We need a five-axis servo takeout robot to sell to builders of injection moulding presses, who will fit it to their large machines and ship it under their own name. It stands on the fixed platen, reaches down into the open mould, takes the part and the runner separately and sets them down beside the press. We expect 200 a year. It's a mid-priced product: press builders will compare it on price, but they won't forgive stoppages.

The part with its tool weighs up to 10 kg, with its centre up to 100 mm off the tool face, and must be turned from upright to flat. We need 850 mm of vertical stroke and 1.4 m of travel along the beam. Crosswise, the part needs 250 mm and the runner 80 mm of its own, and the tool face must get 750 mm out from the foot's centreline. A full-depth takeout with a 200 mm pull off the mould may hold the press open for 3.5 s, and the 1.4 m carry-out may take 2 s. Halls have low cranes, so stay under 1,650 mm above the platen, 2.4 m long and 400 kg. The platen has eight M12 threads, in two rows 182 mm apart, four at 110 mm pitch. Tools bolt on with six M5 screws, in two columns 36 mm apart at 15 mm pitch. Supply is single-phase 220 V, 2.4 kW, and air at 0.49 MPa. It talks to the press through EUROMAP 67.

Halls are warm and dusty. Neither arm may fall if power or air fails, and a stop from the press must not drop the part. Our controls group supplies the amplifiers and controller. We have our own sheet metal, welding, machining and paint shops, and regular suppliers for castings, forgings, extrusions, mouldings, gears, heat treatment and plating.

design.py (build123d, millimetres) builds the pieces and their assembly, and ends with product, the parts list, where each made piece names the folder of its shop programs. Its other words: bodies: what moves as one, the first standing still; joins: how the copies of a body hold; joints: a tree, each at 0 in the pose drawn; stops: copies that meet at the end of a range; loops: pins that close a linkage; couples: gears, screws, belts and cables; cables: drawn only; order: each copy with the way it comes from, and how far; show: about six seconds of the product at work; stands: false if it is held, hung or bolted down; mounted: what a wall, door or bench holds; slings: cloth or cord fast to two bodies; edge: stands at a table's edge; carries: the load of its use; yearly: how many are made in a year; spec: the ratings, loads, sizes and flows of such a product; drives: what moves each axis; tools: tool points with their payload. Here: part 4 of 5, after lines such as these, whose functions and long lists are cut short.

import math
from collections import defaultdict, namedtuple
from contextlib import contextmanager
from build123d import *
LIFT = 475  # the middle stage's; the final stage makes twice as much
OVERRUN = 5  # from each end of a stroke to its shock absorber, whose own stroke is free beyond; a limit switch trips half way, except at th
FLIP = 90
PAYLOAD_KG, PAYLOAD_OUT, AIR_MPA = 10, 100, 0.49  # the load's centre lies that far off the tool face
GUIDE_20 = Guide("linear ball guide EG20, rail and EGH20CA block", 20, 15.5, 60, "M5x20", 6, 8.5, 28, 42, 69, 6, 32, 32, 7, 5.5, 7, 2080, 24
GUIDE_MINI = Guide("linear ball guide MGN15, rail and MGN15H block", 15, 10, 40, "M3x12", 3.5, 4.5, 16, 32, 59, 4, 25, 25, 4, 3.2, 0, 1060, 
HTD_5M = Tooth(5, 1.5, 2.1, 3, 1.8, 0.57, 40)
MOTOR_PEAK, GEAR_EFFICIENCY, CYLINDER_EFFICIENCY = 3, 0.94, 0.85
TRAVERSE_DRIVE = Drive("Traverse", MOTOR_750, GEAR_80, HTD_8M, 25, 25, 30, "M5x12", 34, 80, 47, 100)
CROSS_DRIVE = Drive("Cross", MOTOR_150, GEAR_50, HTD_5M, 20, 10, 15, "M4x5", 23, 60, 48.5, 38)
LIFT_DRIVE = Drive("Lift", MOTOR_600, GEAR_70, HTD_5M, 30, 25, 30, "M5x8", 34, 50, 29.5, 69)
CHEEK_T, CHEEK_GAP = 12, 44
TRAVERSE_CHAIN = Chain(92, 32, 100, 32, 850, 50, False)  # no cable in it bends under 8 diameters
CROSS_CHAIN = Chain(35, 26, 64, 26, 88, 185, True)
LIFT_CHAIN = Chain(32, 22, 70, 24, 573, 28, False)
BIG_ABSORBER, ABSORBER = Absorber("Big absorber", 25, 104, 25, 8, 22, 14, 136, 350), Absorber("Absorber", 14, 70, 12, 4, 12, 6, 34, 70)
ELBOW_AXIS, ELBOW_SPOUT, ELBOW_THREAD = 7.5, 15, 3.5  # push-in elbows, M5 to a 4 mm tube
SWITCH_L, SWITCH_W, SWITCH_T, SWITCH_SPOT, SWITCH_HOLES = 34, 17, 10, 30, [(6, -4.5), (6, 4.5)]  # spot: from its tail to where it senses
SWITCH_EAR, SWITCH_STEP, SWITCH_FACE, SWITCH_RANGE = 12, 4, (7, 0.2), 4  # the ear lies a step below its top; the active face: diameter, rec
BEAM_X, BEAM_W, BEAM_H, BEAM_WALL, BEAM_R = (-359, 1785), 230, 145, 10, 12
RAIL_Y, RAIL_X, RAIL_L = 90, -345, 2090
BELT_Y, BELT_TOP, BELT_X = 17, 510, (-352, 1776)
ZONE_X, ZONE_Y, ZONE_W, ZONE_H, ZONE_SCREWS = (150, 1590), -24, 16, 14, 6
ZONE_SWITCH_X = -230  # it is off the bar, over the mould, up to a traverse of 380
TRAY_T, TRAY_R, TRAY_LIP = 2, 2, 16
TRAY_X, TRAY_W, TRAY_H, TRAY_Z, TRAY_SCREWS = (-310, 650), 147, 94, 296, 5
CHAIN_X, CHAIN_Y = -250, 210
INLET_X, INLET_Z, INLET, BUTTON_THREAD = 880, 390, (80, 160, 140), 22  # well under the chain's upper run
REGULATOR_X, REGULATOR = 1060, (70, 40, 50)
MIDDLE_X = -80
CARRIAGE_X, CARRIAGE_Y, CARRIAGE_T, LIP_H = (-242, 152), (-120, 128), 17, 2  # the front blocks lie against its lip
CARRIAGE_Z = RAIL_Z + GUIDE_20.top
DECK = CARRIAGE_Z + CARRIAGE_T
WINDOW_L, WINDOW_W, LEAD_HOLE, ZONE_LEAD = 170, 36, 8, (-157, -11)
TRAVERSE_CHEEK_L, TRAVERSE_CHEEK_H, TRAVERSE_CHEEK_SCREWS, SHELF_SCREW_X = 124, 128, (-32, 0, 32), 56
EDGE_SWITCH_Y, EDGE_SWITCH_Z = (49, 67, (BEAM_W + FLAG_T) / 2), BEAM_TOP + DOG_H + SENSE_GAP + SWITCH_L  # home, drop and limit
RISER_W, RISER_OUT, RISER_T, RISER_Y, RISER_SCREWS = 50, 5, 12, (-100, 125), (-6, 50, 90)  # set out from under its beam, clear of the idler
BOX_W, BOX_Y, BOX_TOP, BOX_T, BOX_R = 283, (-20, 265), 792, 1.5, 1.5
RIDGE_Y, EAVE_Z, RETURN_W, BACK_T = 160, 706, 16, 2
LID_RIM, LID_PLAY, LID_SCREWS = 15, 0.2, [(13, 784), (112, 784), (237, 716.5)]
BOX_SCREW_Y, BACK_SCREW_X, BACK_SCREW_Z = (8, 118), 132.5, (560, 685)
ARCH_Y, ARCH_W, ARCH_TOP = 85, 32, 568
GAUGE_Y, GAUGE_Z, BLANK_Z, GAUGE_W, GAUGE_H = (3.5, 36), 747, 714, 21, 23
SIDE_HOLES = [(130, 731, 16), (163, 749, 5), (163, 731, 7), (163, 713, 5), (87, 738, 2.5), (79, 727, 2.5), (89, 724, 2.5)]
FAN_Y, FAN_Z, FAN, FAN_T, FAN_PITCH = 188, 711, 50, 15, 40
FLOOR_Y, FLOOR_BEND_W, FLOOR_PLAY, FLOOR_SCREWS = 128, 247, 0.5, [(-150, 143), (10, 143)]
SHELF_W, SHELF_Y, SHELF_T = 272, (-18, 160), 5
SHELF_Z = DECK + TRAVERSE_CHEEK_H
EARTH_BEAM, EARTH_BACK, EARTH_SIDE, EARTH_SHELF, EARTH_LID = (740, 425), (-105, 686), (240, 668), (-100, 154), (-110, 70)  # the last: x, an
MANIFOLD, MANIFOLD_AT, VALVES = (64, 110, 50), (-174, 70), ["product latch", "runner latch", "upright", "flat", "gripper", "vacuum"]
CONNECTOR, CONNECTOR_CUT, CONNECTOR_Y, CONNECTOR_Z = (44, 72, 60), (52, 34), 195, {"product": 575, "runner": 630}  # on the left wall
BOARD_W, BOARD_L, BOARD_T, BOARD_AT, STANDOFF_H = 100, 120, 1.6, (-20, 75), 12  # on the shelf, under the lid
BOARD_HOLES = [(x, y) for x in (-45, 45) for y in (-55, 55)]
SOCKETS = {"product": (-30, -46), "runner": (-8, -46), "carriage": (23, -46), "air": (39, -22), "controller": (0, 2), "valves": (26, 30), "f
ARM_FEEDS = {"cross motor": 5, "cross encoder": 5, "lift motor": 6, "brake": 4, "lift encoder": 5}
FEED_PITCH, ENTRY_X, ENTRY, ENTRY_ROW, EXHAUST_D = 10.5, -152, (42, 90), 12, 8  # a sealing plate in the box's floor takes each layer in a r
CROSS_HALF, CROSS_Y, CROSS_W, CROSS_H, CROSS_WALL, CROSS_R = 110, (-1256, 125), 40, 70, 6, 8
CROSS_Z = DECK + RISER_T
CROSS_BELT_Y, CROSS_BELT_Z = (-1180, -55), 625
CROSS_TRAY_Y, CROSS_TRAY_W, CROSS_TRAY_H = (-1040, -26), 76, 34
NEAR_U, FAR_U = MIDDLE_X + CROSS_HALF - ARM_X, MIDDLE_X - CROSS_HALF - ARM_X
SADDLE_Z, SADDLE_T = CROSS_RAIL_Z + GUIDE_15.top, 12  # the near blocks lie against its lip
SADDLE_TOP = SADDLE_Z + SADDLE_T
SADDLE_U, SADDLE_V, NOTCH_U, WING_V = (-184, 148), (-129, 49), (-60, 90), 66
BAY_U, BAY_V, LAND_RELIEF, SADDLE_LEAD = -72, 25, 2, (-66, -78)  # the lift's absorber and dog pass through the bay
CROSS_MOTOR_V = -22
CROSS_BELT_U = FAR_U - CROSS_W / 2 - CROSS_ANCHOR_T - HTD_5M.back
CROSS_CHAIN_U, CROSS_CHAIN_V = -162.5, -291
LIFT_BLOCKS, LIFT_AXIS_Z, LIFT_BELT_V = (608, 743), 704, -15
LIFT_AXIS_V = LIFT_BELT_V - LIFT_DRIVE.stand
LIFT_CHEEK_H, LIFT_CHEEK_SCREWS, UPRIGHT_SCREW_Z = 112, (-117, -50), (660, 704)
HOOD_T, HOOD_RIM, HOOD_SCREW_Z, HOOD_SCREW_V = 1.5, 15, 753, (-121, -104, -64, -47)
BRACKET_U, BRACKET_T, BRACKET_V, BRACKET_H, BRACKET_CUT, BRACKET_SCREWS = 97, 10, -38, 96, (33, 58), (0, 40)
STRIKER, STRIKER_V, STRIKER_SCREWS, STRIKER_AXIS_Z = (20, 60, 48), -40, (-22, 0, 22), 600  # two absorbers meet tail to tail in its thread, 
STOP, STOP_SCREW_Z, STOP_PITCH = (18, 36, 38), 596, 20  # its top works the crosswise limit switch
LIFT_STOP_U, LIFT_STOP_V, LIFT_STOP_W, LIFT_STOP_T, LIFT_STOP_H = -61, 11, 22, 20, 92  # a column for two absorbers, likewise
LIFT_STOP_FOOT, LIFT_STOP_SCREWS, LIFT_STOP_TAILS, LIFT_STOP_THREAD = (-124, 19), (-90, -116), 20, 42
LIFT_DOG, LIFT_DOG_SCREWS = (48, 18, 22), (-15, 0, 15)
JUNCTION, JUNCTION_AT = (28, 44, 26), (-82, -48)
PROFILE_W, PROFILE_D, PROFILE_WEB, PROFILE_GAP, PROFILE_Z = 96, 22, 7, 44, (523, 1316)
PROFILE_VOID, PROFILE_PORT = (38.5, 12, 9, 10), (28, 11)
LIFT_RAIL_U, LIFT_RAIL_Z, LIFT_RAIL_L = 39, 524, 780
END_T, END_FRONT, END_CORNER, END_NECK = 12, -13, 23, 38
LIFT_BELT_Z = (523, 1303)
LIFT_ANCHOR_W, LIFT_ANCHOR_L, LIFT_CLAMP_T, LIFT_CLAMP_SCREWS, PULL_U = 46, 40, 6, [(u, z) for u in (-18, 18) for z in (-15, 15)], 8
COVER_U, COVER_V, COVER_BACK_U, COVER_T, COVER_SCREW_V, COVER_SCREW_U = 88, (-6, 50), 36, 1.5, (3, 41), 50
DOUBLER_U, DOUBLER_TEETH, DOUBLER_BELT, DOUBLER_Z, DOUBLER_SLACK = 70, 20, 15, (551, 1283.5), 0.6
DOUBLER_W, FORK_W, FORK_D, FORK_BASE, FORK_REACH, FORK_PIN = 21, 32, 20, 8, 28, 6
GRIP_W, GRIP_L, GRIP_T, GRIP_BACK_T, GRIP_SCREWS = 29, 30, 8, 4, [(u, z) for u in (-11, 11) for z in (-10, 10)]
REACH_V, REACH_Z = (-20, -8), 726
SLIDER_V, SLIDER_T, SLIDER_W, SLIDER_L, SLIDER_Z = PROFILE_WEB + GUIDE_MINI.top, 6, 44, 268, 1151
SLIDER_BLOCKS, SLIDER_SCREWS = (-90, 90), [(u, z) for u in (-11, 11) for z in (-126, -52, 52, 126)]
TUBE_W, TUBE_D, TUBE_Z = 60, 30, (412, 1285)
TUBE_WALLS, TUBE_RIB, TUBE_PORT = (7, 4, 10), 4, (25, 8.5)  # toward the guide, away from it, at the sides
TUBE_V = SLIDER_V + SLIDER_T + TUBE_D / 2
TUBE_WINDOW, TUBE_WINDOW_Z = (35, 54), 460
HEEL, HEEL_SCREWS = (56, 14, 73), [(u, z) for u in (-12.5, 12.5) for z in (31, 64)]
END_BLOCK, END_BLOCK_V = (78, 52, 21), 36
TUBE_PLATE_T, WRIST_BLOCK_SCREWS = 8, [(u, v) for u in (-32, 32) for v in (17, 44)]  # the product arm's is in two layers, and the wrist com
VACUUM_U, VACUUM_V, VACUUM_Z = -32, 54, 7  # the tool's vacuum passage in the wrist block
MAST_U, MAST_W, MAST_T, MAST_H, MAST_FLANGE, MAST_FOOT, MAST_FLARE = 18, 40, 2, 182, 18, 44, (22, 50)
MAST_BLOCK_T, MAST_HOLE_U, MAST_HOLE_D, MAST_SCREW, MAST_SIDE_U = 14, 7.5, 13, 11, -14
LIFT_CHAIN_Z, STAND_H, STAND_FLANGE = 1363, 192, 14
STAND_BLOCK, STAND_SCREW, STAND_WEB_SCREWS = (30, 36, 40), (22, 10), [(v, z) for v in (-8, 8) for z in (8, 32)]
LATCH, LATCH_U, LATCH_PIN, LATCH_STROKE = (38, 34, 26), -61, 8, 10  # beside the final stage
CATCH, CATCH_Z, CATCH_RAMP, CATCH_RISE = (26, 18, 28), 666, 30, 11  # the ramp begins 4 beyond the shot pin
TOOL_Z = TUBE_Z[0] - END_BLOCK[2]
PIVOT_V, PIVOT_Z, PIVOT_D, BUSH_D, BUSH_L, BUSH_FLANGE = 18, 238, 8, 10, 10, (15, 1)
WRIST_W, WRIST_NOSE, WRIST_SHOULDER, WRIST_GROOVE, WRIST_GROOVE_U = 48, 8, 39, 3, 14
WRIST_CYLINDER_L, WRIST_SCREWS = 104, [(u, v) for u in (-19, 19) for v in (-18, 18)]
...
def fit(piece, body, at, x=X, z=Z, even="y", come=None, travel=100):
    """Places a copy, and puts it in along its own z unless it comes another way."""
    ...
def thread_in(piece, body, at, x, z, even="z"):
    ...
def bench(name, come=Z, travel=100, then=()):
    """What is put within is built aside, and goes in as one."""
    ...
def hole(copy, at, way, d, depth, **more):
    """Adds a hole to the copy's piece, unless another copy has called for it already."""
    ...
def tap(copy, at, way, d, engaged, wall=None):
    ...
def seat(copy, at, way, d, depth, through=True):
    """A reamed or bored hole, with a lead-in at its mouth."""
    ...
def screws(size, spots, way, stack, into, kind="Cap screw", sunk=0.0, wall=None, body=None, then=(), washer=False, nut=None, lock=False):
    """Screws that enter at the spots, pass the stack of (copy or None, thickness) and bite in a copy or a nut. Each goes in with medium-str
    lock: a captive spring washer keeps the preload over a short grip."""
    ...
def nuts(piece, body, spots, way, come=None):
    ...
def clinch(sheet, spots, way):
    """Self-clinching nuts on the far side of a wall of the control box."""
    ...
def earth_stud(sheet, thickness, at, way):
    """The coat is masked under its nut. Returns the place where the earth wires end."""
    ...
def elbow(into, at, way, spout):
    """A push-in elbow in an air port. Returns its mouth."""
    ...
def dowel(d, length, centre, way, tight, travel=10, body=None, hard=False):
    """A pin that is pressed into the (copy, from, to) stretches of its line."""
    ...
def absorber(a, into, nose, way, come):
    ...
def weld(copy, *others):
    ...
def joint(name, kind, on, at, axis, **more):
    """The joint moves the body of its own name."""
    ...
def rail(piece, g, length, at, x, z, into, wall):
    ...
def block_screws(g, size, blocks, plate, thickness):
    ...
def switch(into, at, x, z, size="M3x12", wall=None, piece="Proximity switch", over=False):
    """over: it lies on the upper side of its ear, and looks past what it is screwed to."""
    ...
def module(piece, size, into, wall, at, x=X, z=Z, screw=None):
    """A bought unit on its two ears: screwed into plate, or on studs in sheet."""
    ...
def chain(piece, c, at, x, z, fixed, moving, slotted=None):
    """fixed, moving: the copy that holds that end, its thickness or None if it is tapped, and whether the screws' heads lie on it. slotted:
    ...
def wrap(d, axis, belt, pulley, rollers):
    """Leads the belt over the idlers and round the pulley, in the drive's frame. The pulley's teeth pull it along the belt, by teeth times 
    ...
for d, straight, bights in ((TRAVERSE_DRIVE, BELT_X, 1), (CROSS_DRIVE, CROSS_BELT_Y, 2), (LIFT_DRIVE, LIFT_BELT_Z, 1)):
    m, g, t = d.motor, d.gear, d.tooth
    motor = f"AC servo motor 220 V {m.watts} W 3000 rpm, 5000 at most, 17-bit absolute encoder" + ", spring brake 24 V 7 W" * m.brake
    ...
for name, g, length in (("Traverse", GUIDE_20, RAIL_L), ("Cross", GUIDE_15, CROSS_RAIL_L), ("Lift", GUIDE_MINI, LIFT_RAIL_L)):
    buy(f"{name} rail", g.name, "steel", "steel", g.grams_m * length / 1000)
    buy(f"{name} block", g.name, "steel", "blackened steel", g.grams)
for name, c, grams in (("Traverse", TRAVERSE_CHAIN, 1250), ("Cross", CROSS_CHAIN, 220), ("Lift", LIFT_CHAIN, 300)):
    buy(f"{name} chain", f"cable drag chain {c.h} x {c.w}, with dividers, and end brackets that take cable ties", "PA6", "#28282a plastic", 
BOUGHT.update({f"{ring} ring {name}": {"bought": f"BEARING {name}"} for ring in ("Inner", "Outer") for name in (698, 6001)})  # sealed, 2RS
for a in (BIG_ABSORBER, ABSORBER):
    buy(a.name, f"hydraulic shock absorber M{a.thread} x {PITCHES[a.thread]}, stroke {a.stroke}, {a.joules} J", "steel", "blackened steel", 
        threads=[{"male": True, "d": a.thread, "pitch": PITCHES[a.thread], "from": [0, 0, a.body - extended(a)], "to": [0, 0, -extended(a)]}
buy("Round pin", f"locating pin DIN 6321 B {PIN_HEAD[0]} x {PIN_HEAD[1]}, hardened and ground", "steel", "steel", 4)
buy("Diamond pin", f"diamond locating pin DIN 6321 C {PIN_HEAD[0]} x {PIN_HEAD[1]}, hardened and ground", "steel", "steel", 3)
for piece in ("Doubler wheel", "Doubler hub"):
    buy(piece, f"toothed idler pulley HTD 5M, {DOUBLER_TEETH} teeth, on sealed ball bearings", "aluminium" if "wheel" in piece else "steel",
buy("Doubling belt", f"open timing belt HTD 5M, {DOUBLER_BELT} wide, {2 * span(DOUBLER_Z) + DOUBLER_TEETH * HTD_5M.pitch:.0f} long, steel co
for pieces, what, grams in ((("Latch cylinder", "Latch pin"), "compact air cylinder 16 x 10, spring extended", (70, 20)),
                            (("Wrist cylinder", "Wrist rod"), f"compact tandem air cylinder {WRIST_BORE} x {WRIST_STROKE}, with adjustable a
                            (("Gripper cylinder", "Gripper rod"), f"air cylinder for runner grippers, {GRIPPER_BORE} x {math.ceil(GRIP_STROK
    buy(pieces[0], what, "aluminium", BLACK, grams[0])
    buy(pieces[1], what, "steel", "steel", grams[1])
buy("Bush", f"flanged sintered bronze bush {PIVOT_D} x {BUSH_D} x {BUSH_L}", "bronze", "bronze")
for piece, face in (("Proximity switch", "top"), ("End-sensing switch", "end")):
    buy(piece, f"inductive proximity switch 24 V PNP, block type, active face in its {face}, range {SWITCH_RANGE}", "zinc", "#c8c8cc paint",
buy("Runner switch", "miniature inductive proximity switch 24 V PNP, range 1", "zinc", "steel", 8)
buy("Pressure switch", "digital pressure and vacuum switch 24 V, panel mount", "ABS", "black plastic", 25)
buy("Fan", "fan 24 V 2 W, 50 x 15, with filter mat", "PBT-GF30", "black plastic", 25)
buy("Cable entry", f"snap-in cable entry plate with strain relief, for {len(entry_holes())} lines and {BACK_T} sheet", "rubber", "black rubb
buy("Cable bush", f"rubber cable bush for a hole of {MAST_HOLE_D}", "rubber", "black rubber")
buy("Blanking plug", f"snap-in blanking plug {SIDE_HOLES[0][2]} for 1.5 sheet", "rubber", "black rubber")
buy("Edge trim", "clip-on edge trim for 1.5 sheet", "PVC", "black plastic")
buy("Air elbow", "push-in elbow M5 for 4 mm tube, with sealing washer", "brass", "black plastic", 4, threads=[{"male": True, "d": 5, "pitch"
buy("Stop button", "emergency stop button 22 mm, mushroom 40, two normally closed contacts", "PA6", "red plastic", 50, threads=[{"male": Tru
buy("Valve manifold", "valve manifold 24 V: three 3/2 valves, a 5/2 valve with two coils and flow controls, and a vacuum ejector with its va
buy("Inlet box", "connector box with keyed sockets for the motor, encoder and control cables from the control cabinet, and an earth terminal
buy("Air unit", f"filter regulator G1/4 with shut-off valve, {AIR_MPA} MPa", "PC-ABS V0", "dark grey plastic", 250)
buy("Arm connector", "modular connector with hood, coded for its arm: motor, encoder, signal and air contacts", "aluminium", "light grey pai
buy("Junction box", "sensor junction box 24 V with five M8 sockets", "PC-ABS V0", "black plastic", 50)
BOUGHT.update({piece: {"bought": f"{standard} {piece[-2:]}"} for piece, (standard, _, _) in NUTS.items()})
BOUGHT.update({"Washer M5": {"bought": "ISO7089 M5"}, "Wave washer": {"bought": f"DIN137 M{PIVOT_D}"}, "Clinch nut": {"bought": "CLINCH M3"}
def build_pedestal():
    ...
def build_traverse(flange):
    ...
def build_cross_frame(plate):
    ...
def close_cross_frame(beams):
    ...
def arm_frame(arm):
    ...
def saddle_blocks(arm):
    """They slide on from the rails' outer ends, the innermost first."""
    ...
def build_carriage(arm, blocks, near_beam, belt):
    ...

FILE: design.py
def build_arm(arm, plate, reach, cheeks, lift_axis, pulley, rollers):
    carriage, body, final = f"{arm} cross", f"{arm} lift", f"{arm} final stage"
    g, hands = GUIDE_MINI, ("Left end plate", "Right end plate")[:: -1 if FRAMES[-1].mirrored() else 1]
    joint(body, "slide", carriage, (LIFT_RAIL_U, -g.h, middle(LIFT_BLOCKS)), -Z, range=with_overrun(0, LIFT))
    joint(final, "slide", body, (0, PROFILE_WEB + g.h, SLIDER_Z), -Z, range=with_overrun(0, LIFT))
    with bench(f"{arm} middle stage", Z, 300):
        stage = fit("Middle stage", body, (0, 0, PROFILE_Z[0]), even="x")
        for u, v, way in ((-LIFT_RAIL_U, 0, -Y), (LIFT_RAIL_U, 0, -Y), (0, PROFILE_WEB, Y)):
            rail("Lift rail", g, LIFT_RAIL_L, (u, v, LIFT_RAIL_Z), Z, way, stage, PROFILE_WEB)
        dogs, flank = [], -PROFILE_W / 2
        for side, nose, end in zip((-1, 1), LIFT_NOSES, with_overrun(0, LIFT)):
            z = nose + end + side * LIFT_DOG[0] / 2
            dogs.append(fit("Lift dog", body, (flank, LIFT_STOP_V, z), Z, -X))
            screws("M5x25", [(flank - LIFT_DOG[2], LIFT_STOP_V, z + s) for s in LIFT_DOG_SCREWS], X, [(dogs[-1], LIFT_DOG[2])], stage, sunk=5.5, wall=-flank - PROFILE_VOID[0] - PROFILE_VOID[2] / 2)
    with bench(f"{arm} lift stop", Z, SADDLE_TOP - LIFT_NOSES[0] + 7, [-X * 40, Z * span(PROFILE_Z)]):
        foot = Vector(LIFT_STOP_U, LIFT_STOP_V, SADDLE_TOP)
        stop = fit("Lift stop", carriage, foot, X, -Y, "z")
        tap(stop, foot, Z, ABSORBER.thread, 0, LIFT_STOP_THREAD)
        hole(stop, foot + Z * LIFT_STOP_H, -Z, ABSORBER.thread + 0.5, LIFT_STOP_H - LIFT_STOP_THREAD)
        for way, nose, dog, end in zip((-Z, Z), LIFT_NOSES, dogs, with_overrun(0, LIFT)):
            STOPS.append({"joint": body, "at": end, "between": [dog, absorber(ABSORBER, stop, (foot.X, foot.Y, nose), way, way)]})
        switch(stop, LIFT_SWITCH, Z, X, "M3x10", LIFT_STOP_W / 3 + SWITCH_STEP, over=True)  # sees the upper dog's flank
    screws("M8x30", [(u, LIFT_STOP_V, SADDLE_TOP + LIFT_STOP_FOOT[1]) for u in LIFT_STOP_SCREWS], -Z, [(stop, LIFT_STOP_FOOT[1])], plate, wall=SADDLE_T)
    face = SLIDER_V + SLIDER_T
    with bench(f"{arm} final stage", Z, span(TUBE_Z) + 60):
        slider = fit("Slider", final, (0, SLIDER_V, SLIDER_Z), X, Y)
        block_screws(g, "M3x6", [fit("Lift block", final, (0, PROFILE_WEB, SLIDER_Z + z), Z, Y, come=-Y) for z in SLIDER_BLOCKS], slider, SLIDER_T)
        tube = fit("Final stage", final, (0, TUBE_V, TUBE_Z[0]), even="x", come=Y)
        screws("M5x12", [(u, SLIDER_V, SLIDER_Z + z) for u, z in SLIDER_SCREWS], Y, [(slider, SLIDER_T)], tube, wall=TUBE_WALLS[0])
        z = CATCH_Z + CATCH[2] / 2
        catch = fit("Catch", final, (-TUBE_W / 2, TUBE_V, z), Z, -Y, "z", -X)
        screws("M5x35", [(-TUBE_W / 2 - CATCH[0], TUBE_V, z + s) for s in both(CATCH[2] / 2)], X, [(catch, CATCH[0])], tube, "Sunk screw", wall=TUBE_WALLS[2])
    heel = fit("Stop heel", final, (0, face, TUBE_Z[0] + HEEL[2] / 2), X, -Y, "x")
    screws("M4x16", [(u, face - HEEL[1], TUBE_Z[0] + z) for u, z in HEEL_SCREWS], Y, [(heel, HEEL[1])], tube, sunk=4.5, wall=TUBE_WALLS[0])

    ends, anchors, wheels = [], [], []
    floor = -LIFT_BELT_V - HTD_5M.back - rib_height(HTD_5M)
    for hand, side, end, belt_end, axis_z, name in zip(hands, (-1, 1), PROFILE_Z, LIFT_BELT_Z, DOUBLER_Z, ("lower", "upper")):
        out, outside, wheel_body, axis = Z * side, end + side * END_T, f"{arm} {name} doubler", (DOUBLER_U, DOUBLER_V, axis_z)
        anchors.append(fit("Lift anchor", body, (0, 0, belt_end - side * LIFT_ANCHOR_L / 2), out, -Y))
        with bench(wheel_body, -Y):
            fork = fit("Pulley fork", body, axis, X, Y * -side, "z")
            wheel, hub = (place(piece, on, axis, Z, -X, "z") for piece, on in (("Doubler wheel", wheel_body), ("Doubler hub", body)))
            put(wheel, hub, come=-out)
            dowel(FORK_PIN, FORK_W, axis, X, [(fork, -FORK_W / 2, FORK_W / 2)])
        wheels.append(wheel)
        joint(wheel_body, "hinge", body, axis, X)
        ends.append(fit(hand, body, (0, 0, end), X, out, come=-Y))
        screws("M5x16", [(s * PROFILE_PORT[0], PROFILE_PORT[1], outside) for s in (-1, 1)], -out, [(ends[-1], END_T)], stage, sunk=5.5)
        pull = abs(end - belt_end)  # the upper anchor and fork hang on their screws, which tension the belts and are then locked by nuts
        if pull:
            nuts("Nut M5", body, [(u, -floor / 2, end) for u in (-PULL_U, PULL_U)], -out, -Y)
            nuts("Thin nut M4", body, [(DOUBLER_U + u, DOUBLER_V, end) for u in (-PULL_U, PULL_U)], -out, -Y)
        screws("M5x25" if pull else "M5x16", [(u, -floor / 2, outside) for u in (-PULL_U, PULL_U)], -out, [(ends[-1], END_T), (None, pull)], anchors[-1], sunk=7.5)
        pull = abs(end - axis_z) - FORK_REACH
        screws("M4x20" if pull else "M4x14", [(DOUBLER_U + u, DOUBLER_V, outside) for u in (-PULL_U, PULL_U)], -out, [(ends[-1], END_T), (None, pull)], fork, sunk=4.5, wall=FORK_BASE + 3)
    belt = thread_in("Lift belt", body, (0, LIFT_BELT_V, LIFT_BELT_Z[0]), Z, -X)
    with within(lift_axis):
        wrap(LIFT_DRIVE, body, belt, pulley, rollers)
    for anchor in anchors:
        with within(FRAME_OF[anchor]):
            clamp = fit("Lift clamp", body, (0, 0, -LIFT_BELT_V))
            screws("M4x20", [(z, u, LIFT_CLAMP_T - LIFT_BELT_V) for u, z in LIFT_CLAMP_SCREWS], -Z, [(clamp, LIFT_CLAMP_T), (None, -LIFT_BELT_V - floor)], anchor, "Button screw", wall=floor)
        JOINS.append([belt, clamp, "clamp"])

    base, teeth = GRIP_T - rib_height(HTD_5M), rib_height(HTD_5M) + HTD_5M.back
    still = fit("Belt grip", carriage, (DOUBLER_U, DOUBLER_FRONT + GRIP_T, REACH_Z), Z, -Y, come=Y)
    moving = fit("End grip", final, (DOUBLER_U, face, SLIDER_Z), Z, Y)
    loop = thread_in("Doubling belt", body, (DOUBLER_U, DOUBLER_V, DOUBLER_Z[0]), Z, -X)
    screws("M3x16", [(DOUBLER_U + u, DOUBLER_FRONT + GRIP_T, REACH_Z + z) for u, z in GRIP_SCREWS], -Y, [(still, base), (None, teeth)], reach, then=[Y * 50, Z * 800])
    v = face + base + teeth
    for level in (SLIDER_Z + z for z in both(GRIP_L)):  # one back for each end of the belt
        back = fit("Grip back", final, (DOUBLER_U, v, level), Z, Y)
        screws("M3x20", [(DOUBLER_U + u, v + GRIP_BACK_T, level + z) for u, z in GRIP_SCREWS], -Y, [(back, GRIP_BACK_T), (None, teeth), (moving, base)], slider, wall=SLIDER_T)
    lower, upper = (BODY_OF[wheel] for wheel in wheels)
    COUPLES.extend([{"follows": upper, "drive": body, "between": [wheels[1], still], "belt": loop}, {"follows": final, "drive": upper, "between": [moving, wheels[1]], "belt": loop},
                    {"follows": lower, "drive": upper, "between": wheels, "belt": loop}])

    cover = fit("Arm cover", body, (0, 0, middle(PROFILE_Z)), even="z", travel=span(PROFILE_Z) + 200)
    for end, z, side in zip(ends, PROFILE_Z, (-1, 1)):
        z += side * END_T / 2
        screws("M3x8", [(COVER_U, v, z) for v in COVER_SCREW_V], -X, [(cover, COVER_T)], end, "Button screw", lock=True)
        screws("M3x8", [(COVER_SCREW_U, COVER_V[1], z)], -Y, [(cover, COVER_T)], end, "Button screw", lock=True)
    hood = fit("Drive hood", carriage, (0, SADDLE_V[0], SADDLE_TOP + LIFT_CHEEK_H), even="x", come=-Y, travel=120)
    for side, cheek_copy in zip((1, -1), cheeks):
        screws("M3x8", [(side * (CHEEK_GAP / 2 + CHEEK_T + HOOD_T), v, HOOD_SCREW_Z) for v in HOOD_SCREW_V], X * -side, [(hood, HOOD_T)], cheek_copy, "Button screw", wall=CHEEK_T, lock=True)

    web, top = MAST_U - MAST_T, TUBE_Z[1] + MAST_BLOCK_T
    foot = fit("Mast block", final, ((web - TUBE_W / 2) / 2, TUBE_V, TUBE_Z[1]))
    hole(foot, (MAST_HOLE_U, TUBE_V, top), -Z, MAST_HOLE_D, MAST_BLOCK_T)
    JOINS.append([fit("Cable bush", final, (MAST_HOLE_U, TUBE_V, top), travel=30), foot, "press"])
    screws("M5x25", [(-TUBE_PORT[0], TUBE_V + s * TUBE_PORT[1], top) for s in (-1, 1)], -Z, [(foot, MAST_BLOCK_T)], tube)
    mast = fit("Chain mast", final, (MAST_U, TUBE_V, TUBE_Z[1]))
    screws("M4x10", [(MAST_U, TUBE_V + s * MAST_SCREW, top - MAST_BLOCK_T / 2) for s in (-1, 1)], -X, [(mast, MAST_T)], foot, "Button screw", lock=True)
    screws("M4x10", [(MAST_SIDE_U, TUBE_V + MAST_W / 2, top - MAST_BLOCK_T / 2)], -Y, [(mast, MAST_T)], foot, "Button screw", lock=True)
    u, high = web - 2 * LIFT_CHAIN.radius - MAST_T, STAND_BLOCK[2]
    with bench(f"{arm} chain stand"):
        foot = fit("Stand block", carriage, (u - STAND_BLOCK[0] / 2, TUBE_V, SADDLE_TOP))
        stand = fit("Chain stand", carriage, (u, TUBE_V, SADDLE_TOP), -X, come=X)
        screws("M4x10", [(u + MAST_T, TUBE_V + v, SADDLE_TOP + z) for v, z in STAND_WEB_SCREWS], -X, [(stand, MAST_T)], foot, "Button screw", lock=True)
    screws("M5x50", [(u - STAND_SCREW[0], TUBE_V + s * STAND_SCREW[1], SADDLE_TOP + high) for s in (-1, 1)], -Z, [(foot, high)], plate, wall=SADDLE_T)
    chain("Lift chain", LIFT_CHAIN, (web - LIFT_CHAIN.radius, TUBE_V, LIFT_CHAIN_Z), -Z, -Y, (stand, MAST_T, False), (mast, MAST_T, True), mast)
    return tube


def port_screws(tube, sides, z, stack, size, **head):
    screws(size, [(a * TUBE_PORT[0], TUBE_V + b * TUBE_PORT[1], z) for a in (-1, 1) for b in sides], Z, stack, tube, **(head or {"sunk": 5.5}))


def build_wrist(tube):
    body, pivot, under = "product final stage", Vector(0, PIVOT_V, PIVOT_Z), TUBE_Z[0] - TUBE_PLATE_T
    crank, eye, knuckle = pivot + Vector(0, *CRANK), pivot + Vector(0, ROD_V, rod_eye(0)), KNUCKLE_W / 2
    upper = fit("Tube plate", body, (0, END_BLOCK_V, under), even="x", come=-Z)
    port_screws(tube, (-1, 1), under, [(upper, TUBE_PLATE_T)], "M5x20", kind="Sunk screw")
    with bench("wrist", -Z):
        end = fit("Wrist block", body, (0, END_BLOCK_V, TOOL_Z), even="x")
        cylinder, piston = (place(piece, on, (0, eye.Y, TOOL_Z)) for piece, on in (("Wrist cylinder", body), ("Wrist rod", "wrist rod")))
        put(cylinder, piston, come=-Z)
        link = fit("Flip link", "wrist link", (crank + eye) / 2, (eye - crank).normalized(), X, come=-Z)
        for spot in (crank, eye):
            seat(link, spot + X * (LINK_T / 2), -X, LINK_PIN + RUN_PLAY, LINK_T)
        ear = (CLEVIS_W - LINK_T) / 2 - SIDE_PLAY
        seat(piston, eye + X * (CLEVIS_W / 2), -X, LINK_PIN + RUN_PLAY, ear)
        pin = dowel(LINK_PIN, EYE_PIN_L, eye, X, [(piston, -CLEVIS_W / 2, ear - CLEVIS_W / 2)], hard=True)  # tight only in the ear that lies on the press's anvil
        for out in (-X, X):
            shoe = fit("Guide shoe", "wrist rod", eye + out * (CLEVIS_W / 2), Z, out, travel=SHOE_T + 2)
            seat(shoe, eye + out * (CLEVIS_W / 2), out, LINK_PIN - PIN_PRESS, SHOE_T)
            JOINS.append([shoe, pin, "press"])
        with bench("wrist fork", -Z):
            fork = fit("Wrist fork", body, pivot, Y, X)
            hole(fork, pivot + X * (WRIST_W / 2), -X, BUSH_D - PIN_PRESS, WRIST_W, fine=True)
            for u, inward in zip(FORK_SLOT, (X, -X)):
                bush = place("Bush", body, pivot + X * u, Y, inward)
                put(bush, come=inward, travel=BUSH_L, then=[-Z * 3 * WRIST_NOSE])
                JOINS.append([bush, fork, "press"])
            spots, front = [pivot + Vector(u, -WRIST_NOSE, SET_Z) for u in (-UPRIGHT_SET_U, UPRIGHT_SET_U, FLAT_SET_U)], -FLIP_FACE - FLIP_T - WRIST_NOSE
            upright = screws("M5x16", [spot - Y * front for spot in spots[:2]], Y, [(None, front)], fork, "Set screw")
            front = 16 - WRIST_NOSE + CRANK[1] + LEVER_R
            flat = screws("M5x16", [spots[2] - Y * front], Y, [(None, front)], fork, "Set screw", wall=WRIST_NOSE)
            nuts("Thin nut M5", body, spots, -Y)
        screws("M5x120", [(u, eye.Y + v, under) for u, v in WRIST_SCREWS], -Z, [(end, under - TOOL_Z), (cylinder, WRIST_CYLINDER_L)], fork, sunk=5.5)
        plate = fit("Flip plate", "wrist", pivot, Y, X, come=-Z)
        for u, z in FLIP_HOLES:
            tap(plate, pivot + Vector(u, FLIP_FACE, z), Y, 5, 0, FLIP_T + 2)
        dowel(LINK_PIN, KNUCKLE_W, crank, X, [(plate, -knuckle, knuckle)], WRIST_W / 2, hard=True)
        fit("Wave washer", body, pivot + X * (knuckle + (WAVE_GAP - WAVE_WASHER[2]) / 2), Y, X, come=Y - Z)
        dowel(PIVOT_D, 45, pivot, X, [(plate, -knuckle, knuckle)], hard=True)
        for name, (u, z) in zip(("upright", "flat"), WRIST_PORTS):
            ENDS[name] = elbow(cylinder, (u, eye.Y + WRIST_W / 2, TOOL_Z + z), Y, Z)
        back = END_BLOCK_V + END_BLOCK[1] / 2
        hole(end, (VACUUM_U, VACUUM_V, TOOL_Z), Z, 6, VACUUM_Z + 2.5, through=False, thread=6)  # M6 port for the tool's tube
        hole(end, (VACUUM_U, back, TOOL_Z + VACUUM_Z), -Y, 5, back - VACUUM_V, through=False, thread=5)
        ENDS["vacuum"] = elbow(end, (VACUUM_U, back, TOOL_Z + VACUUM_Z), Y, Z)
    screws("M5x14", [(u, v, TOOL_Z) for u, v in WRIST_BLOCK_SCREWS], Z, [(end, under - TOOL_Z)], upper, sunk=6.5, wall=TUBE_PLATE_T)
    joint("wrist", "hinge", body, pivot, X, range=[0, FLIP])
    joint("wrist rod", "slide", body, eye, Z, range=[0, round(WRIST_TRAVEL, 2)])
    joint("wrist link", "hinge", "wrist", crank, X)
    LOOPS.append({"between": ["wrist link", "wrist rod"], "at": listed(FRAMES[-1].point(eye)), "axis": listed(X)})
    STOPS.extend({"joint": "wrist", "at": angle, "between": [plate, screw[0]]} for angle, screw in ((0, upright), (FLIP, flat)))
    lever = (rod_eye(0.1) - rod_eye(0)) / math.radians(0.1) / 1000  # with the plate upright, where the tool's weight pulls hardest
    torque = AIR_MPA * math.pi / 4 * (2 * WRIST_BORE ** 2 - WRIST_ROD ** 2) * lever
    DRIVES.append({"joint": "wrist", "by": [cylinder, piston], "rated": round(CYLINDER_EFFICIENCY * torque, 1), "peak": round(torque, 1), "speed": 180})
    return {"on": plate, "at": listed(FRAMES[-1].point(pivot + Vector(0, FLIP_FACE - PAYLOAD_OUT, FLIP_HOLES[1][1]))), "payload_kg": PAYLOAD_KG}


def build_gripper(tube):
    body, here, top = "runner final stage", FRAMES[-1], TOOL_Z - BAR[2]
    edge, cam = top - GRIPPER_L, Vector(0, GRIPPER_V, JAW_Z + CAM_Z)
    end = fit("End block", body, (0, END_BLOCK_V, TOOL_Z), even="x", come=-Z)
    port_screws(tube, (-1,), TOOL_Z, [(end, END_BLOCK[2])], "M5x25")
    with bench("gripper", -Z):
        bar = fit("Gripper bar", body, (0, BAR_V, top))
        for z in both(BAR[2] / 2):  # for a second gripper
            tap(bar, (BAR[0] / 2, BAR_V, top + BAR[2] / 2 + z), -X, 4, 8)
        cylinder, piston = (place(piece, on, (0, GRIPPER_V, top)) for piece, on in (("Gripper cylinder", body), ("Gripper rod", "gripper")))
        put(cylinder, piston, come=-Z)
        screws("M4x25", [(u, GRIPPER_V, TOOL_Z) for u in (-8, 8)], -Z, [(bar, BAR[2])], cylinder, sunk=4.5)
        dowel(CAM_PIN, GRIPPER_D, cam, Y, [(piston, -CAM_TONGUE / 2, CAM_TONGUE / 2)], hard=True)
        jaws = [fit("Jaw", name, (side * JAW_U, GRIPPER_V, JAW_Z), X * side, Y * -side, "z", Y * side) for name, side in (("left jaw", -1), ("right jaw", 1))]
        plates = []
        for side in (-1, 1):
            plates.append(fit("Jaw plate", body, (0, GRIPPER_V + side * (GRIPPER_D - JAW_PLATE[2]) / 2, edge), X, -Y, "z", Y * side))
            screws("M3x8", [(u, GRIPPER_V + side * GRIPPER_D / 2, edge + z) for u, z in JAW_PLATE_SCREWS], Y * -side, [(plates[-1], JAW_PLATE[2])], cylinder, "Button screw")
        for jaw, side in zip(jaws, (-1, 1)):
            at = Vector(side * JAW_U, GRIPPER_V, JAW_Z)
            with within(FRAME_OF[jaw]):
                seat(jaw, (0, 0, (CAM_TONGUE + SIDE_PLAY) / 2), Z, JAW_PIN + JAW_PLAY, (JAW_GAP - CAM_TONGUE) / 2 - SIDE_PLAY)
            dowel(JAW_PIN, GRIPPER_D, at, Y, [(plates[0], -GRIPPER_D / 2, -JAW_GAP / 2), (plates[1], JAW_GAP / 2, GRIPPER_D / 2)], hard=True)
            joint(BODY_OF[jaw], "hinge", body, at, Y * side, range=[0, JAW_OPEN + 0.1])
            across, up = turned((0, 1), -side * CAM_ANGLE)
            LOOPS.append({"between": [BODY_OF[jaw], "gripper"], "type": "slot", "at": listed(here.point(cam)), "axis": listed(Y), "along": listed(Vector(across, 0, up))})
        spot = Vector(GRIPPER_W / 2, GRIPPER_V, edge - 11)
        fit("Runner switch", body, spot, -Z, X)
        screws("M3x8", [spot + X * 3], -X, [(None, 3)], cylinder, "Button screw")
        ENDS["gripper"] = elbow(cylinder, (0, GRIPPER_V + GRIPPER_D / 2, top - GRIPPER_PORT), Y, Z)
    port_screws(tube, (1,), top, [(bar, BAR[2]), (end, END_BLOCK[2])], "M5x45", sunk=5.5, then=[Y * 100])
    joint("gripper", "slide", body, cam, -Z, range=[0, GRIP_STROKE])
    push = round(AIR_MPA * math.pi / 4 * GRIPPER_BORE ** 2 - GRIPPER_SPRING)
    DRIVES.append({"joint": "gripper", "by": [cylinder, piston], "rated": round(CYLINDER_EFFICIENCY * push), "peak": push, "speed": 100})
    return {"on": jaws[1], "at": listed(here.point((0, GRIPPER_V, JAW_Z - JAW_L + 5))), "payload_kg": 1}

def build_control_box(plate, cheeks, risers):
    body, half, wall, deck = "traverse", BOX_W / 2, BOX_Y[1] - BACK_T, SHELF_Z + SHELF_T
    with bench("box back", Y, 160):
        back = fit("Box back", body, (MIDDLE_X, 0, DECK))
        JOINS.append([fit("Cable entry", body, (ENTRY_X, CHAIN_Y, DECK), come=-Z), back, "snap"])
        ENDS["back"] = earth_stud(back, BACK_T, (EARTH_BACK[0], BOX_Y[1], EARTH_BACK[1]), -Y)
    screws("M5x10", [(*spot, DECK + BACK_T) for spot in FLOOR_SCREWS], -Z, [(back, BACK_T)], plate, "Button screw", lock=True)
    with bench("shelf"):
        shelf = fit("Shelf", body, (MIDDLE_X, middle(SHELF_Y), SHELF_Z))
        spots = [Vector(BOARD_AT[0] + x, BOARD_AT[1] + y, SHELF_Z) for x, y in BOARD_HOLES]
        posts = [place("Standoff", body, spot) for spot in spots]
        put(*posts, come=-Z, travel=STANDOFF_H + 2)
    for cheek_copy, side in zip(cheeks, (1, -1)):
        screws("M5x12", [(MIDDLE_X + x, BELT_Y + side * (CHEEK_GAP + CHEEK_T) / 2, deck) for x in (-SHELF_SCREW_X, SHELF_SCREW_X)], -Z, [(shelf, SHELF_T)], cheek_copy, "Button screw")
    module("Valve manifold", MANIFOLD, shelf, SHELF_T, (*MANIFOLD_AT, deck), screw="M4x8")
    board = fit("IO board", body, (*BOARD_AT, SHELF_Z + STANDOFF_H))
    for post, spot in zip(posts, spots):
        hole(shelf, spot, Z, CLINCH_HOLE, SHELF_T)
        hole(board, spot + Z * STANDOFF_H, Z, 3.2, BOARD_T)
        JOINS.append([post, shelf, "press"])
        screws("M3x6", [spot + Z * (STANDOFF_H + BOARD_T)], -Z, [(None, BOARD_T)], post)
    screws("M4x8", [(*EARTH_SHELF, deck)], -Z, [], shelf, wall=SHELF_T, lock=True)  # earths the shelf, and through it the carriage
    ENDS["shelf"] = Vector(*EARTH_SHELF, deck + 2)
    lid_spots = {side: [Vector(MIDDLE_X + side * half, y, z) for y, z in LID_SCREWS] for side in (1, -1)}
    back_spots = {side: [Vector(MIDDLE_X + side * BACK_SCREW_X, wall, z) for z in BACK_SCREW_Z] for side in (1, -1)}
    with bench("control box", Z, 300):
        box = fit("Control box", body, (MIDDLE_X, 0, DECK))
        walls = {1: box, -1: fit("Box side", body, (MIDDLE_X, 0, DECK), come=-X)}
        weld(box, walls[-1])  # spot welds
        for side, sheet in walls.items():
            clinch(sheet, lid_spots[side], X * -side)
            clinch(sheet, back_spots[side], -Y)
        ENDS["walls"] = earth_stud(walls[-1], BOX_T, (MIDDLE_X - half, *EARTH_SIDE), X)
        fan = fit("Fan", body, (MIDDLE_X - half + BOX_T, FAN_Y, FAN_Z), Y, X)
        spots = [(MIDDLE_X - half, FAN_Y + a, FAN_Z + b) for a in both(FAN_PITCH) for b in both(FAN_PITCH)]
        screws("M3x20", spots, X, [(walls[-1], BOX_T), (fan, FAN_T)], None, "Button screw", body=body, nut="Nut M3")
        JOINS.append([fit("Blanking plug", body, (MIDDLE_X + half, *SIDE_HOLES[0][:2]), Y, -X, come=X), box, "snap"])
        JOINS.append([fit("Edge trim", body, (MIDDLE_X + half, ARCH_Y, ARCH_TOP - ARCH_W / 2), -Y, -X, come=-Z, travel=60), box, "clamp"])
        for z in CONNECTOR_Z.values():
            module("Arm connector", CONNECTOR, walls[-1], BOX_T, (MIDDLE_X - half, CONNECTOR_Y, z), Z, -X)
        JOINS.extend([fit("Pressure switch", body, (MIDDLE_X + half, y, GAUGE_Z), Y, X), box, "snap"] for y in GAUGE_Y)
    for riser, side in zip(risers, (1, -1)):
        screws("M4x10", [(MIDDLE_X + side * half, y, DECK + RISER_T / 2) for y in BOX_SCREW_Y], X * -side, [(walls[side], BOX_T)], riser, "Button screw", lock=True)
    for spots in back_spots.values():
        screws("M3x6", [spot + Y * BACK_T for spot in spots], -Y, [(back, BACK_T)], None, "Button screw", body=body, lock=True)
    with bench("box lid"):
        lid, down, out = fit("Box lid", body, (MIDDLE_X, RIDGE_Y, BOX_TOP)), Y.rotate(Axis.X, -LID_SLOPE), Z.rotate(Axis.X, -LID_SLOPE)
        ENDS["lid"] = earth_stud(lid, BOX_T, Vector(EARTH_LID[0], RIDGE_Y, BOX_TOP) + down * EARTH_LID[1] + out * BOX_T, -out)
    for side, spots in lid_spots.items():
        screws("M3x6", [spot + X * (side * BOX_T) for spot in spots], X * -side, [(lid, BOX_T)], None, "Button screw", body=body, lock=True)


def build():
    plate, cheeks = build_traverse(build_pedestal())
    beams, risers = build_cross_frame(plate)
    blocks = {arm: saddle_blocks(arm) for arm in ("runner", "product")}
    belt, tools, saddles = close_cross_frame(beams), [], {}
    for arm, tool in (("product", build_wrist), ("runner", build_gripper)):
        with within(arm_frame(arm)):
            carriage = build_carriage(arm, blocks[arm], beams[0], belt)
            tools.append(tool(build_arm(arm, *carriage)))
            saddles[arm] = carriage[0]
    face = MIDDLE_X - CROSS_HALF - CROSS_W / 2
    tray = fit("Cross tray", "traverse", (face, CROSS_TRAY_Y[0], CROSS_Z + 1), Y, come=-X)
    screws("M4x8", [(face - TRAY_T, CROSS_TRAY_Y[0] + s, CROSS_Z + CROSS_TRAY_H - 8) for s in spaced(span(CROSS_TRAY_Y), TRAY_SCREWS, 40)], X, [(tray, TRAY_T)], beams[1], "Button screw", wall=CROSS_WALL, lock=True)
    for arm, saddle_copy in saddles.items():
        with within(arm_frame(arm)):
            chain("Cross chain", CROSS_CHAIN, (CROSS_CHAIN_U, CROSS_CHAIN_V, SADDLE_TOP + CROSS_CHAIN.h - CROSS_CHAIN.radius), Y, X, (tray, TRAY_T, False), (saddle_copy, None, False))
    build_control_box(plate, cheeks, risers)
    return tools


TOOLS = build()
for piece, entry in BOUGHT.items():
    tapped = [h for h in HOLES[piece] if h.thread and piece != "Standoff"]
    if tapped:
        entry["threads"] = [{"male": False, "d": h.d, "pitch": PITCHES[h.d], "from": listed(h.at), "to": listed(h.at + h.way * h.thread)} for h in tapped]


def copies(piece, shape):
    return [location * shape for location in PLACES[piece]]


def fasteners(piece):
    name, _, washer = piece.partition(" with ")
    kind, _, size = name.rpartition(" ")
    return copies(piece, make_dowel(*thread_of("M" + size)) if kind == "Dowel" else (make_washer_screw if washer else make_screw)(kind, size))


# ================================================================ cables and air lines
# The control cabinet stands on the floor beside the press, and is left out. It takes 220 V, and holds the main switch, a fuse for each branch, the five amplifiers with their
# braking resistor and its thermal cut-out, the controller, the 24 V supply and the safety relay. Its cables plug into the inlet box on the beam.
# Motors, 220 V from their amplifiers: traverse chain, cable entry, and for the arms their connectors and cross chains. Each has an encoder cable (5 V, 0.1 A) beside it, and its amplifier trips on overload.
#   Traverse 750 W, 4.4 A and 13 A peak: 4 x 1.5 mm2. Lifts 600 W, 3.6 A and 11 A peak: 4 x 0.75 mm2. Crosswise 150 W, 1.1 A and 3.3 A peak: 4 x 0.5 mm2.
#   The lifts' and crosswise amplifiers are set to limit the torque to 1.8 times the rated one, so that a jammed arm doesn't overload its belt.
#   The lifts' are also set to 2,600 rpm at most and, downward, to 0.3 times the rated torque, so that the lower absorber can stop an arm that runs down.
#   Lift brakes, 24 V and 0.3 A each: from their amplifiers' brake outputs, on leads of their own and in series with the safety relay's contacts.
# Stop: the pendant's button, the press's stop and gate (EUROMAP 67), the fence's gate and the fitter's button on the inlet box each break both channels of the safety relay.
#   It has the amplifiers brake, then takes away both channels of their safe torque off, the brakes' supply and the rail SAFE. It reads their feedback, and needs a reset.
# 24 V DC, 0.4 A, and SAFE, 24 V and 0.1 A, from the cabinet to the IO board (a fuse each); the controller's cable carries its 16 inputs and 6 outputs.
#   Outputs, 0.015 A each: both latches and both wrist coils on SAFE; gripper and vacuum on 24 V, so that a stop drops no part. The fan takes 0.08 A.
#   Inputs: zone, home, drop and limit switches on the carriage; two pressure switches; SAFE; and from each saddle's junction box the arm-up switch, the lift's limit switch,
#   the two crosswise limit switches (on one input), and two wrist reed switches or the runner switch. No two plugs of the board have the same number of pins.
# Earth: inlet box to the beam, and through the traverse chain to the stud on the box's back; from there to the walls, the lid and the shelf. Each motor is earthed by its fourth core.
# Air at 0.49 MPa: air unit, traverse chain, manifold; from there to both latches, both sides of the wrist cylinder, the gripper and the tool's vacuum port. The exhaust leaves through the floor.
# A lead with several cores is drawn as one cable. Plugs, ring terminals, and the ties at both ends of each chain and beside each motor are left out
CABLES = []
SHEATH, LEAD, HOSE, EARTH, BEND = "black rubber", "light grey rubber", "#e8e6e0 plastic", "#86b817 rubber", 3.2  # the radius of a bend, in diameters
LANE, LAYER, TRAY_LANE_X, BEHIND_SHELF, OVER_BOARD = 6.2, 6, -232.4, SHELF_Y[1] + 5, 730


def run(body, *corners):
    """Corners of a cable's way, as (x, y, z) or (x, y, z, radius)."""
    return [(body, FRAMES[-1].point(corner[:3]), corner[3] if len(corner) > 3 else 0) for corner in map(tuple, corners)]


def cable(d, corners, finish=SHEATH):
    """Rounds the corners, and lists a point with its direction at both ends of each bend."""
    legs = [b[1] - a[1] for a, b in zip(corners, corners[1:])]
    wanted = [0, *((radius or BEND * d) * math.tan(math.radians(a.get_angle(b)) / 2) for (_, _, radius), a, b in zip(corners[1:], legs, legs[1:])), 0]
    room = [min(1, leg.length / max(a + b, 1e-6)) for leg, a, b in zip(legs, wanted, wanted[1:])]
    through = [(corners[0][0], corners[0][1], legs[0])]
    for k, (body, at, _) in enumerate(corners[1:-1]):
        reach = wanted[k + 1] * min(room[k], room[k + 1])
        through += [(body, at - legs[k].normalized() * reach, legs[k]), (body, at + legs[k + 1].normalized() * reach, legs[k + 1])]
    through.append((corners[-1][0], corners[-1][1], legs[-1]))
    kept = [b for a, b in zip([None, *through], through) if not a or (b[1] - a[1]).length > 0.5]
    CABLES.append({"d": d, "finish": finish, "through": [[body, [round(v, 1) for v in at], listed(way.normalized())] for body, at, way in kept]})


def chained(copy, c, inward, across, fixed, bend, moving):
    """A lane through a chain, from its fixed end."""
    with within(Frame(Vector(), X, Y, Z)):
        frame, r = FRAME_OF[copy], c.radius - c.h / 2 - inward
        spot = lambda x, y: frame.point((x, y, across))
        return run(fixed, spot(c.fixed + 2, -r), spot(c.fixed - 2, -r)) + run(bend, (*spot(-r, -r), r), (*spot(-r, r), r)) + run(moving, spot(c.moving - 2, r), spot(c.moving + 2, r))


def in_box(d, *corners, finish=SHEATH):
    cable(d, run("traverse", *corners), finish)


def socket(name, dx=0, up=OVER_BOARD):
    """Down into a socket of the board."""
    x, y = (a + b for a, b in zip(BOARD_AT, SOCKETS[name]))
    return [(x + dx, y, up), (x + dx, y, SHELF_Z + STANDOFF_H + BOARD_T)]


def valve(name, dx=0, up=OVER_BOARD):
    """Up out of a valve's port."""
    y = MANIFOLD_AT[1] + (VALVES.index(name) - (len(VALVES) - 1) / 2) * MANIFOLD[1] / len(VALVES)
    return [(MANIFOLD_AT[0] + dx, y, SHELF_Z + SHELF_T + MANIFOLD[2]), (MANIFOLD_AT[0] + dx, y, up)]


def wire_box():
    body, holes, wall = "traverse", entry_holes(), MIDDLE_X - BOX_W / 2
    face, deck, ports = INLET_X - INLET[1] / 2, SHELF_Z + SHELF_T, MANIFOLD_AT[1] + MANIFOLD[1] / 2
    beam, back, walls, lid, shelf = (ENDS[name] for name in ("beam", "back", "walls", "lid", "shelf"))

    def feed(name, rise, *rest, finish=SHEATH):
        """From the inlet box through the chain and the floor, up to a height and on."""
        dx, dy, d = holes[name]
        way = chained("Traverse chain-1", TRAVERSE_CHAIN, LAYER if dx else -LAYER, -dy, "frame", "frame", body)
        first, last, level = way[0][1], way[-1][1], INLET_Z + 2 * dx - ENTRY_ROW
        start = [(face, first.Y, level), (face - 45, first.Y, level), (face - 150 + dx, first.Y, first.Z)]
        if name == "air":
            outlet, y = REGULATOR_X - REGULATOR[1] / 2, BEAM_W / 2 + REGULATOR[2] / 2
            start = [(outlet, y, INLET_Z - 24), (outlet - 20, y, INLET_Z - 24), (outlet - 70, y + 30, first.Z), (INLET_X, first.Y, first.Z)]
        cable(d, run("frame", *start) + way + run(body, (ENTRY_X + dx, last.Y, last.Z), (ENTRY_X + dx, last.Y, rise), *rest), finish)

    for arm, z in CONNECTOR_Z.items():
        for name in ARM_FEEDS:
            feed(f"{arm} {name}", z - 8, (wall, CHAIN_Y + holes[f"{arm} {name}"][1], z - 8))
    d = TRAVERSE_DRIVE
    height, plugs = motor_plugs(d.motor)
    for name, along, rise in zip(("traverse motor", "traverse encoder"), plugs, (28, 20)):
        y, top = BELT_Y + d.face + gear_length(d.gear) + along, TRAVERSE_AXIS_Z + height
        feed(name, top + rise, (MIDDLE_X, y, top + rise), (MIDDLE_X, y, top))
    feed("controller", OVER_BOARD - 14, *socket("controller", up=OVER_BOARD - 14))
    feed("supply", OVER_BOARD - 27, *socket("supply", up=OVER_BOARD - 27))
    feed("air", deck - 20, (MANIFOLD_AT[0] + 6, CHAIN_Y + 10, deck + 30), (MANIFOLD_AT[0] + 6, ports, deck + 30), finish=HOSE)
    dx, dy, size = holes["exhaust"]
    x, y = ENTRY_X + dx, CHAIN_Y + dy
    in_box(size, (MANIFOLD_AT[0] - 8, ports, deck + 14), (MANIFOLD_AT[0] - 8, CHAIN_Y + 10, deck + 14), (x, y, deck - 30), (x, y, DECK - 15), finish=HOSE)

    cable(4, run("frame", (face, beam.Y, beam.Z), beam + X * 4.3), EARTH)
    feed("earth", deck - 30, (back.X, back.Y - 1, deck - 4), (back.X, back.Y - 1, back.Z - 3.5), finish=EARTH)
    in_box(3, back - X * 4, back - X * 16, (-135, 255, 694), (walls.X, walls.Y + 10, 694), walls + Z * 3.5, finish=EARTH)
    in_box(3, back + X * 4, back + X * 22, (-70, 232, 716), lid + X * 24, lid + X * 4, finish=EARTH)
    in_box(3, back - Y * 5.5, (back.X, 215, back.Z + 20), (shelf.X, 176, shelf.Z), shelf + Y * 3.5, finish=EARTH)

    in_box(4, *socket("valves", up=deck + 36)[::-1], (MANIFOLD_AT[0] + MANIFOLD[0] / 2, BOARD_AT[1] + SOCKETS["valves"][1], deck + 36))
    fan = wall + BOX_T + FAN_T / 2
    in_box(3, *socket("fan", up=OVER_BOARD + 22)[::-1], (fan, FAN_Y - 10, OVER_BOARD + 22), (fan, FAN_Y - 10, FAN_Z + FAN / 2))
    side, gap, over = MIDDLE_X + BOX_W / 2, MIDDLE_X + CROSS_HALF + CROSS_W / 2 + 5, DECK + 3
    tail, under = ZONE_SWITCH_X + SWITCH_L, CARRIAGE_Z - 6
    in_box(3, (tail, ZONE_Y, under + 3), (tail + 14, ZONE_Y, under), (*ZONE_LEAD, under), (*ZONE_LEAD, SHELF_Z - 12), (ZONE_LEAD[0], 60, SHELF_Z - 5), (-125, BEHIND_SHELF, SHELF_Z - 12),
           (-125, BEHIND_SHELF, OVER_BOARD + 8), *socket("carriage", -11, OVER_BOARD + 8))
    for k, y in enumerate(EDGE_SWITCH_Y):
        z, x = DECK + RISER_T + 4 + 3.5 * k, gap - 10 - 4 * k
        in_box(3, (CARRIAGE_X[1] + 3, y, EDGE_SWITCH_Z), (CARRIAGE_X[1] + 3, y, EDGE_SWITCH_Z + 12), (125, y, over), (95, ARCH_Y - 6, over + k), (side + 12, ARCH_Y - 4, z), (gap, ARCH_Y + 4, z),
               (gap, 131, z), (x, BEHIND_SHELF, z + 20), (x, BEHIND_SHELF, OVER_BOARD - 20), *socket("carriage", 11 - 7.5 * k, OVER_BOARD - 20))
    for k, (name, y) in enumerate(zip(("product latch", "vacuum"), GAUGE_Y)):  # the pressure switch, and the vacuum switch
        x = BOARD_AT[0] + SOCKETS["air"][0] + 4 * k - 2
        in_box(3, (side - 24, y, GAUGE_Z - 5), (x, y, GAUGE_Z - 5), *socket("air", 4 * k - 2, OVER_BOARD - 25))
        in_box(4, (side - 24, y, GAUGE_Z + 5), (-20, y, GAUGE_Z + 5), *valve(name, 15, GAUGE_Z + 5)[::-1], finish=HOSE)


def wire_arm(arm, number):
    """Ten lines for the product arm, and eight for the runner arm; all part at the arm's connector."""
    body, final, product = f"{arm} cross", f"{arm} final stage", arm == "product"
    here, lines, tool_lines = arm_frame(arm), [], []
    exit_v, low = CROSS_CHAIN_V + CROSS_CHAIN.moving + 34, SADDLE_TOP + 14
    wall, level = MIDDLE_X - BOX_W / 2, CONNECTOR_Z[arm]

    def on_saddle(*corners):
        with within(here):
            return run(body, *corners)

    def junction(k, dv=0, up=22):
        """Down into a socket of the junction box."""
        u, v, top = JUNCTION_AT[0] + dv, JUNCTION_AT[1] + (k - 2) * JUNCTION[1] / 5, SADDLE_TOP + JUNCTION[2]
        return [(u, v, top + up), (u, v, top)]

    def into(name):
        mouth = ENDS[name]
        return [(mouth.X, mouth.Y, max(TUBE_Z[0] + 2, mouth.Z + 8)), mouth]

    heads = [valve(name, -3 - 5 * k, OVER_BOARD + 5 * number) for k, name in enumerate([f"{arm} latch", *(("upright", "flat", "vacuum") if product else ("gripper",))])]
    for k, head in enumerate([*heads, socket(arm, up=OVER_BOARD + 14)[::-1]]):
        x, y, hose = wall + 30 + 6 * k + 30 * number, CONNECTOR_Y + 8 * (k - 2), k < len(heads)
        in_box(4, *head, (x, BEHIND_SHELF, head[-1][2]), (x, BEHIND_SHELF, level + 34), (x, y, level + 9), (wall, y, level + 9), finish=HOSE if hose else LEAD)

    d = CROSS_DRIVE
    height, plugs = motor_plugs(d.motor)
    u = CROSS_BELT_U - d.stand + height
    for k, (size, along) in enumerate(zip((ARM_FEEDS["cross motor"], ARM_FEEDS["cross encoder"]), plugs)):
        z = CROSS_BELT_Z + d.face + gear_length(d.gear) + along
        lines.append((size, on_saddle((u + 19, -60 + 6 * k, low + 20), (u + 19, CROSS_MOTOR_V - 6 + 12 * k, 725), (u + 19, CROSS_MOTOR_V, z), (u, CROSS_MOTOR_V, z)), SHEATH))
    d = LIFT_DRIVE
    plugs, over = motor_plugs(d.motor)[1], SADDLE_TOP + LIFT_CHEEK_H + 2 * HOOD_T + 3.5
    rear = 1 if product else -1  # they run behind the motor, on the pedestal's side
    for k, (name, along, radius, z) in enumerate((("lift motor", plugs[0] - 3, 10, 756), ("brake", plugs[0] + 4, 9.5, 756), ("lift encoder", plugs[1], 9, 752))):
        u, v, beside, high = d.face + gear_length(d.gear) + along, LIFT_AXIS_V + rear * (30 + 6 * k), LIFT_AXIS_V + rear * 42, 741 - 5.5 * k
        way = [(-112 - 6 * k, -76, low + 14), (-62, v, 722), (-58, v, over), (44, v, over), (76, beside, high), (u - 34, beside, high), (u, beside, z), (u, LIFT_AXIS_V + rear * radius, z)]
        lines.append((ARM_FEEDS[name], on_saddle(*way), SHEATH))
    flank = JUNCTION_AT[0] - JUNCTION[0] / 2
    lines.append((4, on_saddle((flank - 18, JUNCTION_AT[1] - 14, low - 4), (flank, JUNCTION_AT[1] - 14, low - 4)), LEAD))
    mouth, behind = ENDS[f"{arm} latch"], LATCH_U - LATCH[0] - ELBOW_AXIS
    lines.append((4, on_saddle((-118, -56, low + 6), (behind, -10, mouth.Z + 20), (behind, mouth.Y, mouth.Z + 20), mouth + Z * 20, mouth), HOSE))

    top, (u, v, z) = SADDLE_TOP + LATCH[2] + SWITCH_T - SWITCH_STEP, LIFT_SWITCH
    cable(3, on_saddle((UP_SWITCH_U + 1.5, TUBE_V, top), (UP_SWITCH_U + 1.5, TUBE_V, top + 16), *junction(4)))
    cable(3, on_saddle((u + 3, v, z), (u + 3, v, z - 26), *junction(3, up=28)))
    u, under, past = NEAR_U - (CROSS_W + STOP[0]) / 2, SADDLE_Z - 3, BRACKET_U + STRIKER[0] / 2 + 2
    tails = [STRIKER_V + side * (extended(ABSORBER) + OVERRUN / 2 - SWITCH_SPOT) for side in (-1, 1)]
    for k, start in enumerate(([(u, tails[0], under), (u, SADDLE_LEAD[1] - 2, under)], [(u, tails[1], under), (u, tails[1] - 6, under), (past, tails[1] - 19, under), (past, SADDLE_LEAD[1] - 1, under)])):
        spot = SADDLE_LEAD[0], SADDLE_LEAD[1] + 3.2 * k - 1.6
        cable(3, on_saddle(*start, (0, spot[1], under), (*spot, under - 4), (*spot, SADDLE_TOP + JUNCTION[2] + 14), *junction(k, -3, 14)))

    back, out = TUBE_V + TUBE_D / 2, END_BLOCK_V + END_BLOCK[1] / 2 + 10
    if product:
        reeds = PIVOT_V + ROD_V + WRIST_W / 2
        tool_lines = [(4, into(name), HOSE) for name in ("vacuum", "flat", "upright")]
        tool_lines.append((3, [(WRIST_GROOVE_U, out + 1, TUBE_Z[0]), (WRIST_GROOVE_U, out + 1, TOOL_Z - 45), (WRIST_GROOVE_U, reeds - WRIST_GROOVE, TOOL_Z - 45)], LEAD))
    else:
        feeler = GRIPPER_W / 2 + 5, GRIPPER_V, TOOL_Z - BAR[2] - GRIPPER_L - 18
        tool_lines = [(4, into("gripper"), HOSE), (3, [(12, out - 6, TUBE_Z[0]), (14, out - 6, TOOL_Z - 30), (feeler[0] + 1, feeler[1], feeler[2] + 30), (feeler[0] + 1, *feeler[1:])], LEAD)]
    for k, (size, end, finish) in enumerate(tool_lines):
        a, b = (2.3 * s for s in ((-1, -1), (1, -1), (-1, 1), (1, 1))[k])
        way = chained(f"Lift chain-{number + 1}", LIFT_CHAIN, 3 + a, b, body, body, final)
        (u0, v0, _), (u1, v1, _) = (here.own(way[i][1] - here.origin) for i in (0, -1))
        u2, z = MAST_HOLE_U - a, TUBE_WINDOW_Z + a
        with within(here):
            below = run(final, (u1, v1, TUBE_Z[1] + 36), (u2, v1, TUBE_Z[1] + 18), (u2, v1, z + 24), (u2, back + 8 + b, z - 10), *end)
        rest = on_saddle((-103 + a, v0, 712 + b), (u0, v0, 760)) + way + below
        if finish == HOSE:
            lines.append((size, on_saddle((-112 + a, -58, low + 16), (-103 + a, -20, 712 + b)) + rest, finish))
        else:
            cable(size, on_saddle(*junction(2, up=38)[::-1]) + rest, finish)

    for k, (size, tail, finish) in enumerate(sorted(lines, key=lambda line: -line[0])):
        slot = k + 10 * number
        x, z = TRAY_LANE_X + (slot % 3 - 1) * LANE, CROSS_Z + TRAY_T + 6 + slot // 3 * LANE
        hood = (x - 14, CONNECTOR_Y - CONNECTOR[1] / 2, level + (k // 3 - 1.5) * LANE)
        way = chained(f"Cross chain-{number + 1}", CROSS_CHAIN, (-3.6, 1.8, 6.2)[k // 4], (k % 4 - 1.5) * LANE, "traverse", body, body)
        start, finish_at = way[0][1], here.own(way[-1][1] - here.origin)
        tray = [(x, start.Y + 110, z), (start.X, start.Y + 45, start.Z)] if product else [(x, start.Y - 10, z), (x, start.Y - 75, start.Z + 42), (start.X, start.Y - 75, start.Z)]
        trunk = run("traverse", hood, (hood[0], hood[1] - 20, hood[2]), (x, hood[1] - 80, z), *tray)
        cable(size, trunk + way + on_saddle((finish_at.X, exit_v, max(finish_at.Z, low))) + tail, finish)


wire_box()
wire_arm("product", 0)
wire_arm("runner", 1)


if __name__ == "__main__":
    assembly = Compound(children=[
        *copies("Base plate", make_base_plate()),  # Base plate
        *copies("Pedestal wall", make_pedestal_wall()),  # Pedestal wall
        *copies("Belly plate", make_belly_plate()),  # Belly plate
        *copies("Nose rib", make_nose_rib()),  # Nose rib
        *copies("Pedestal side", make_pedestal_side()),  # Pedestal side
        *copies("Gusset", make_gusset()),  # Gusset
        *copies("Top flange", make_top_flange()),  # Top flange
        *copies("Traverse beam", make_traverse_beam()),  # Traverse beam
        *copies("Round pin", make_locating_pin(False)),  # Round pin
        *copies("Diamond pin", make_locating_pin(True)),  # Diamond pin
        *copies("Beam cap", make_beam_cap()),  # Beam cap
        *copies("Lug", make_lug()),  # Lug
        *copies("Traverse rail", make_rail("Traverse rail", GUIDE_20, RAIL_L)),  # Traverse rail
        *copies("Zone bar", make_zone_bar()),  # Zone bar
        *copies("Dog", make_dog()),  # Dog
        *copies("Drop bar", make_drop_bar()),  # Drop bar
        *copies("End stop", make_end_stop()),  # End stop
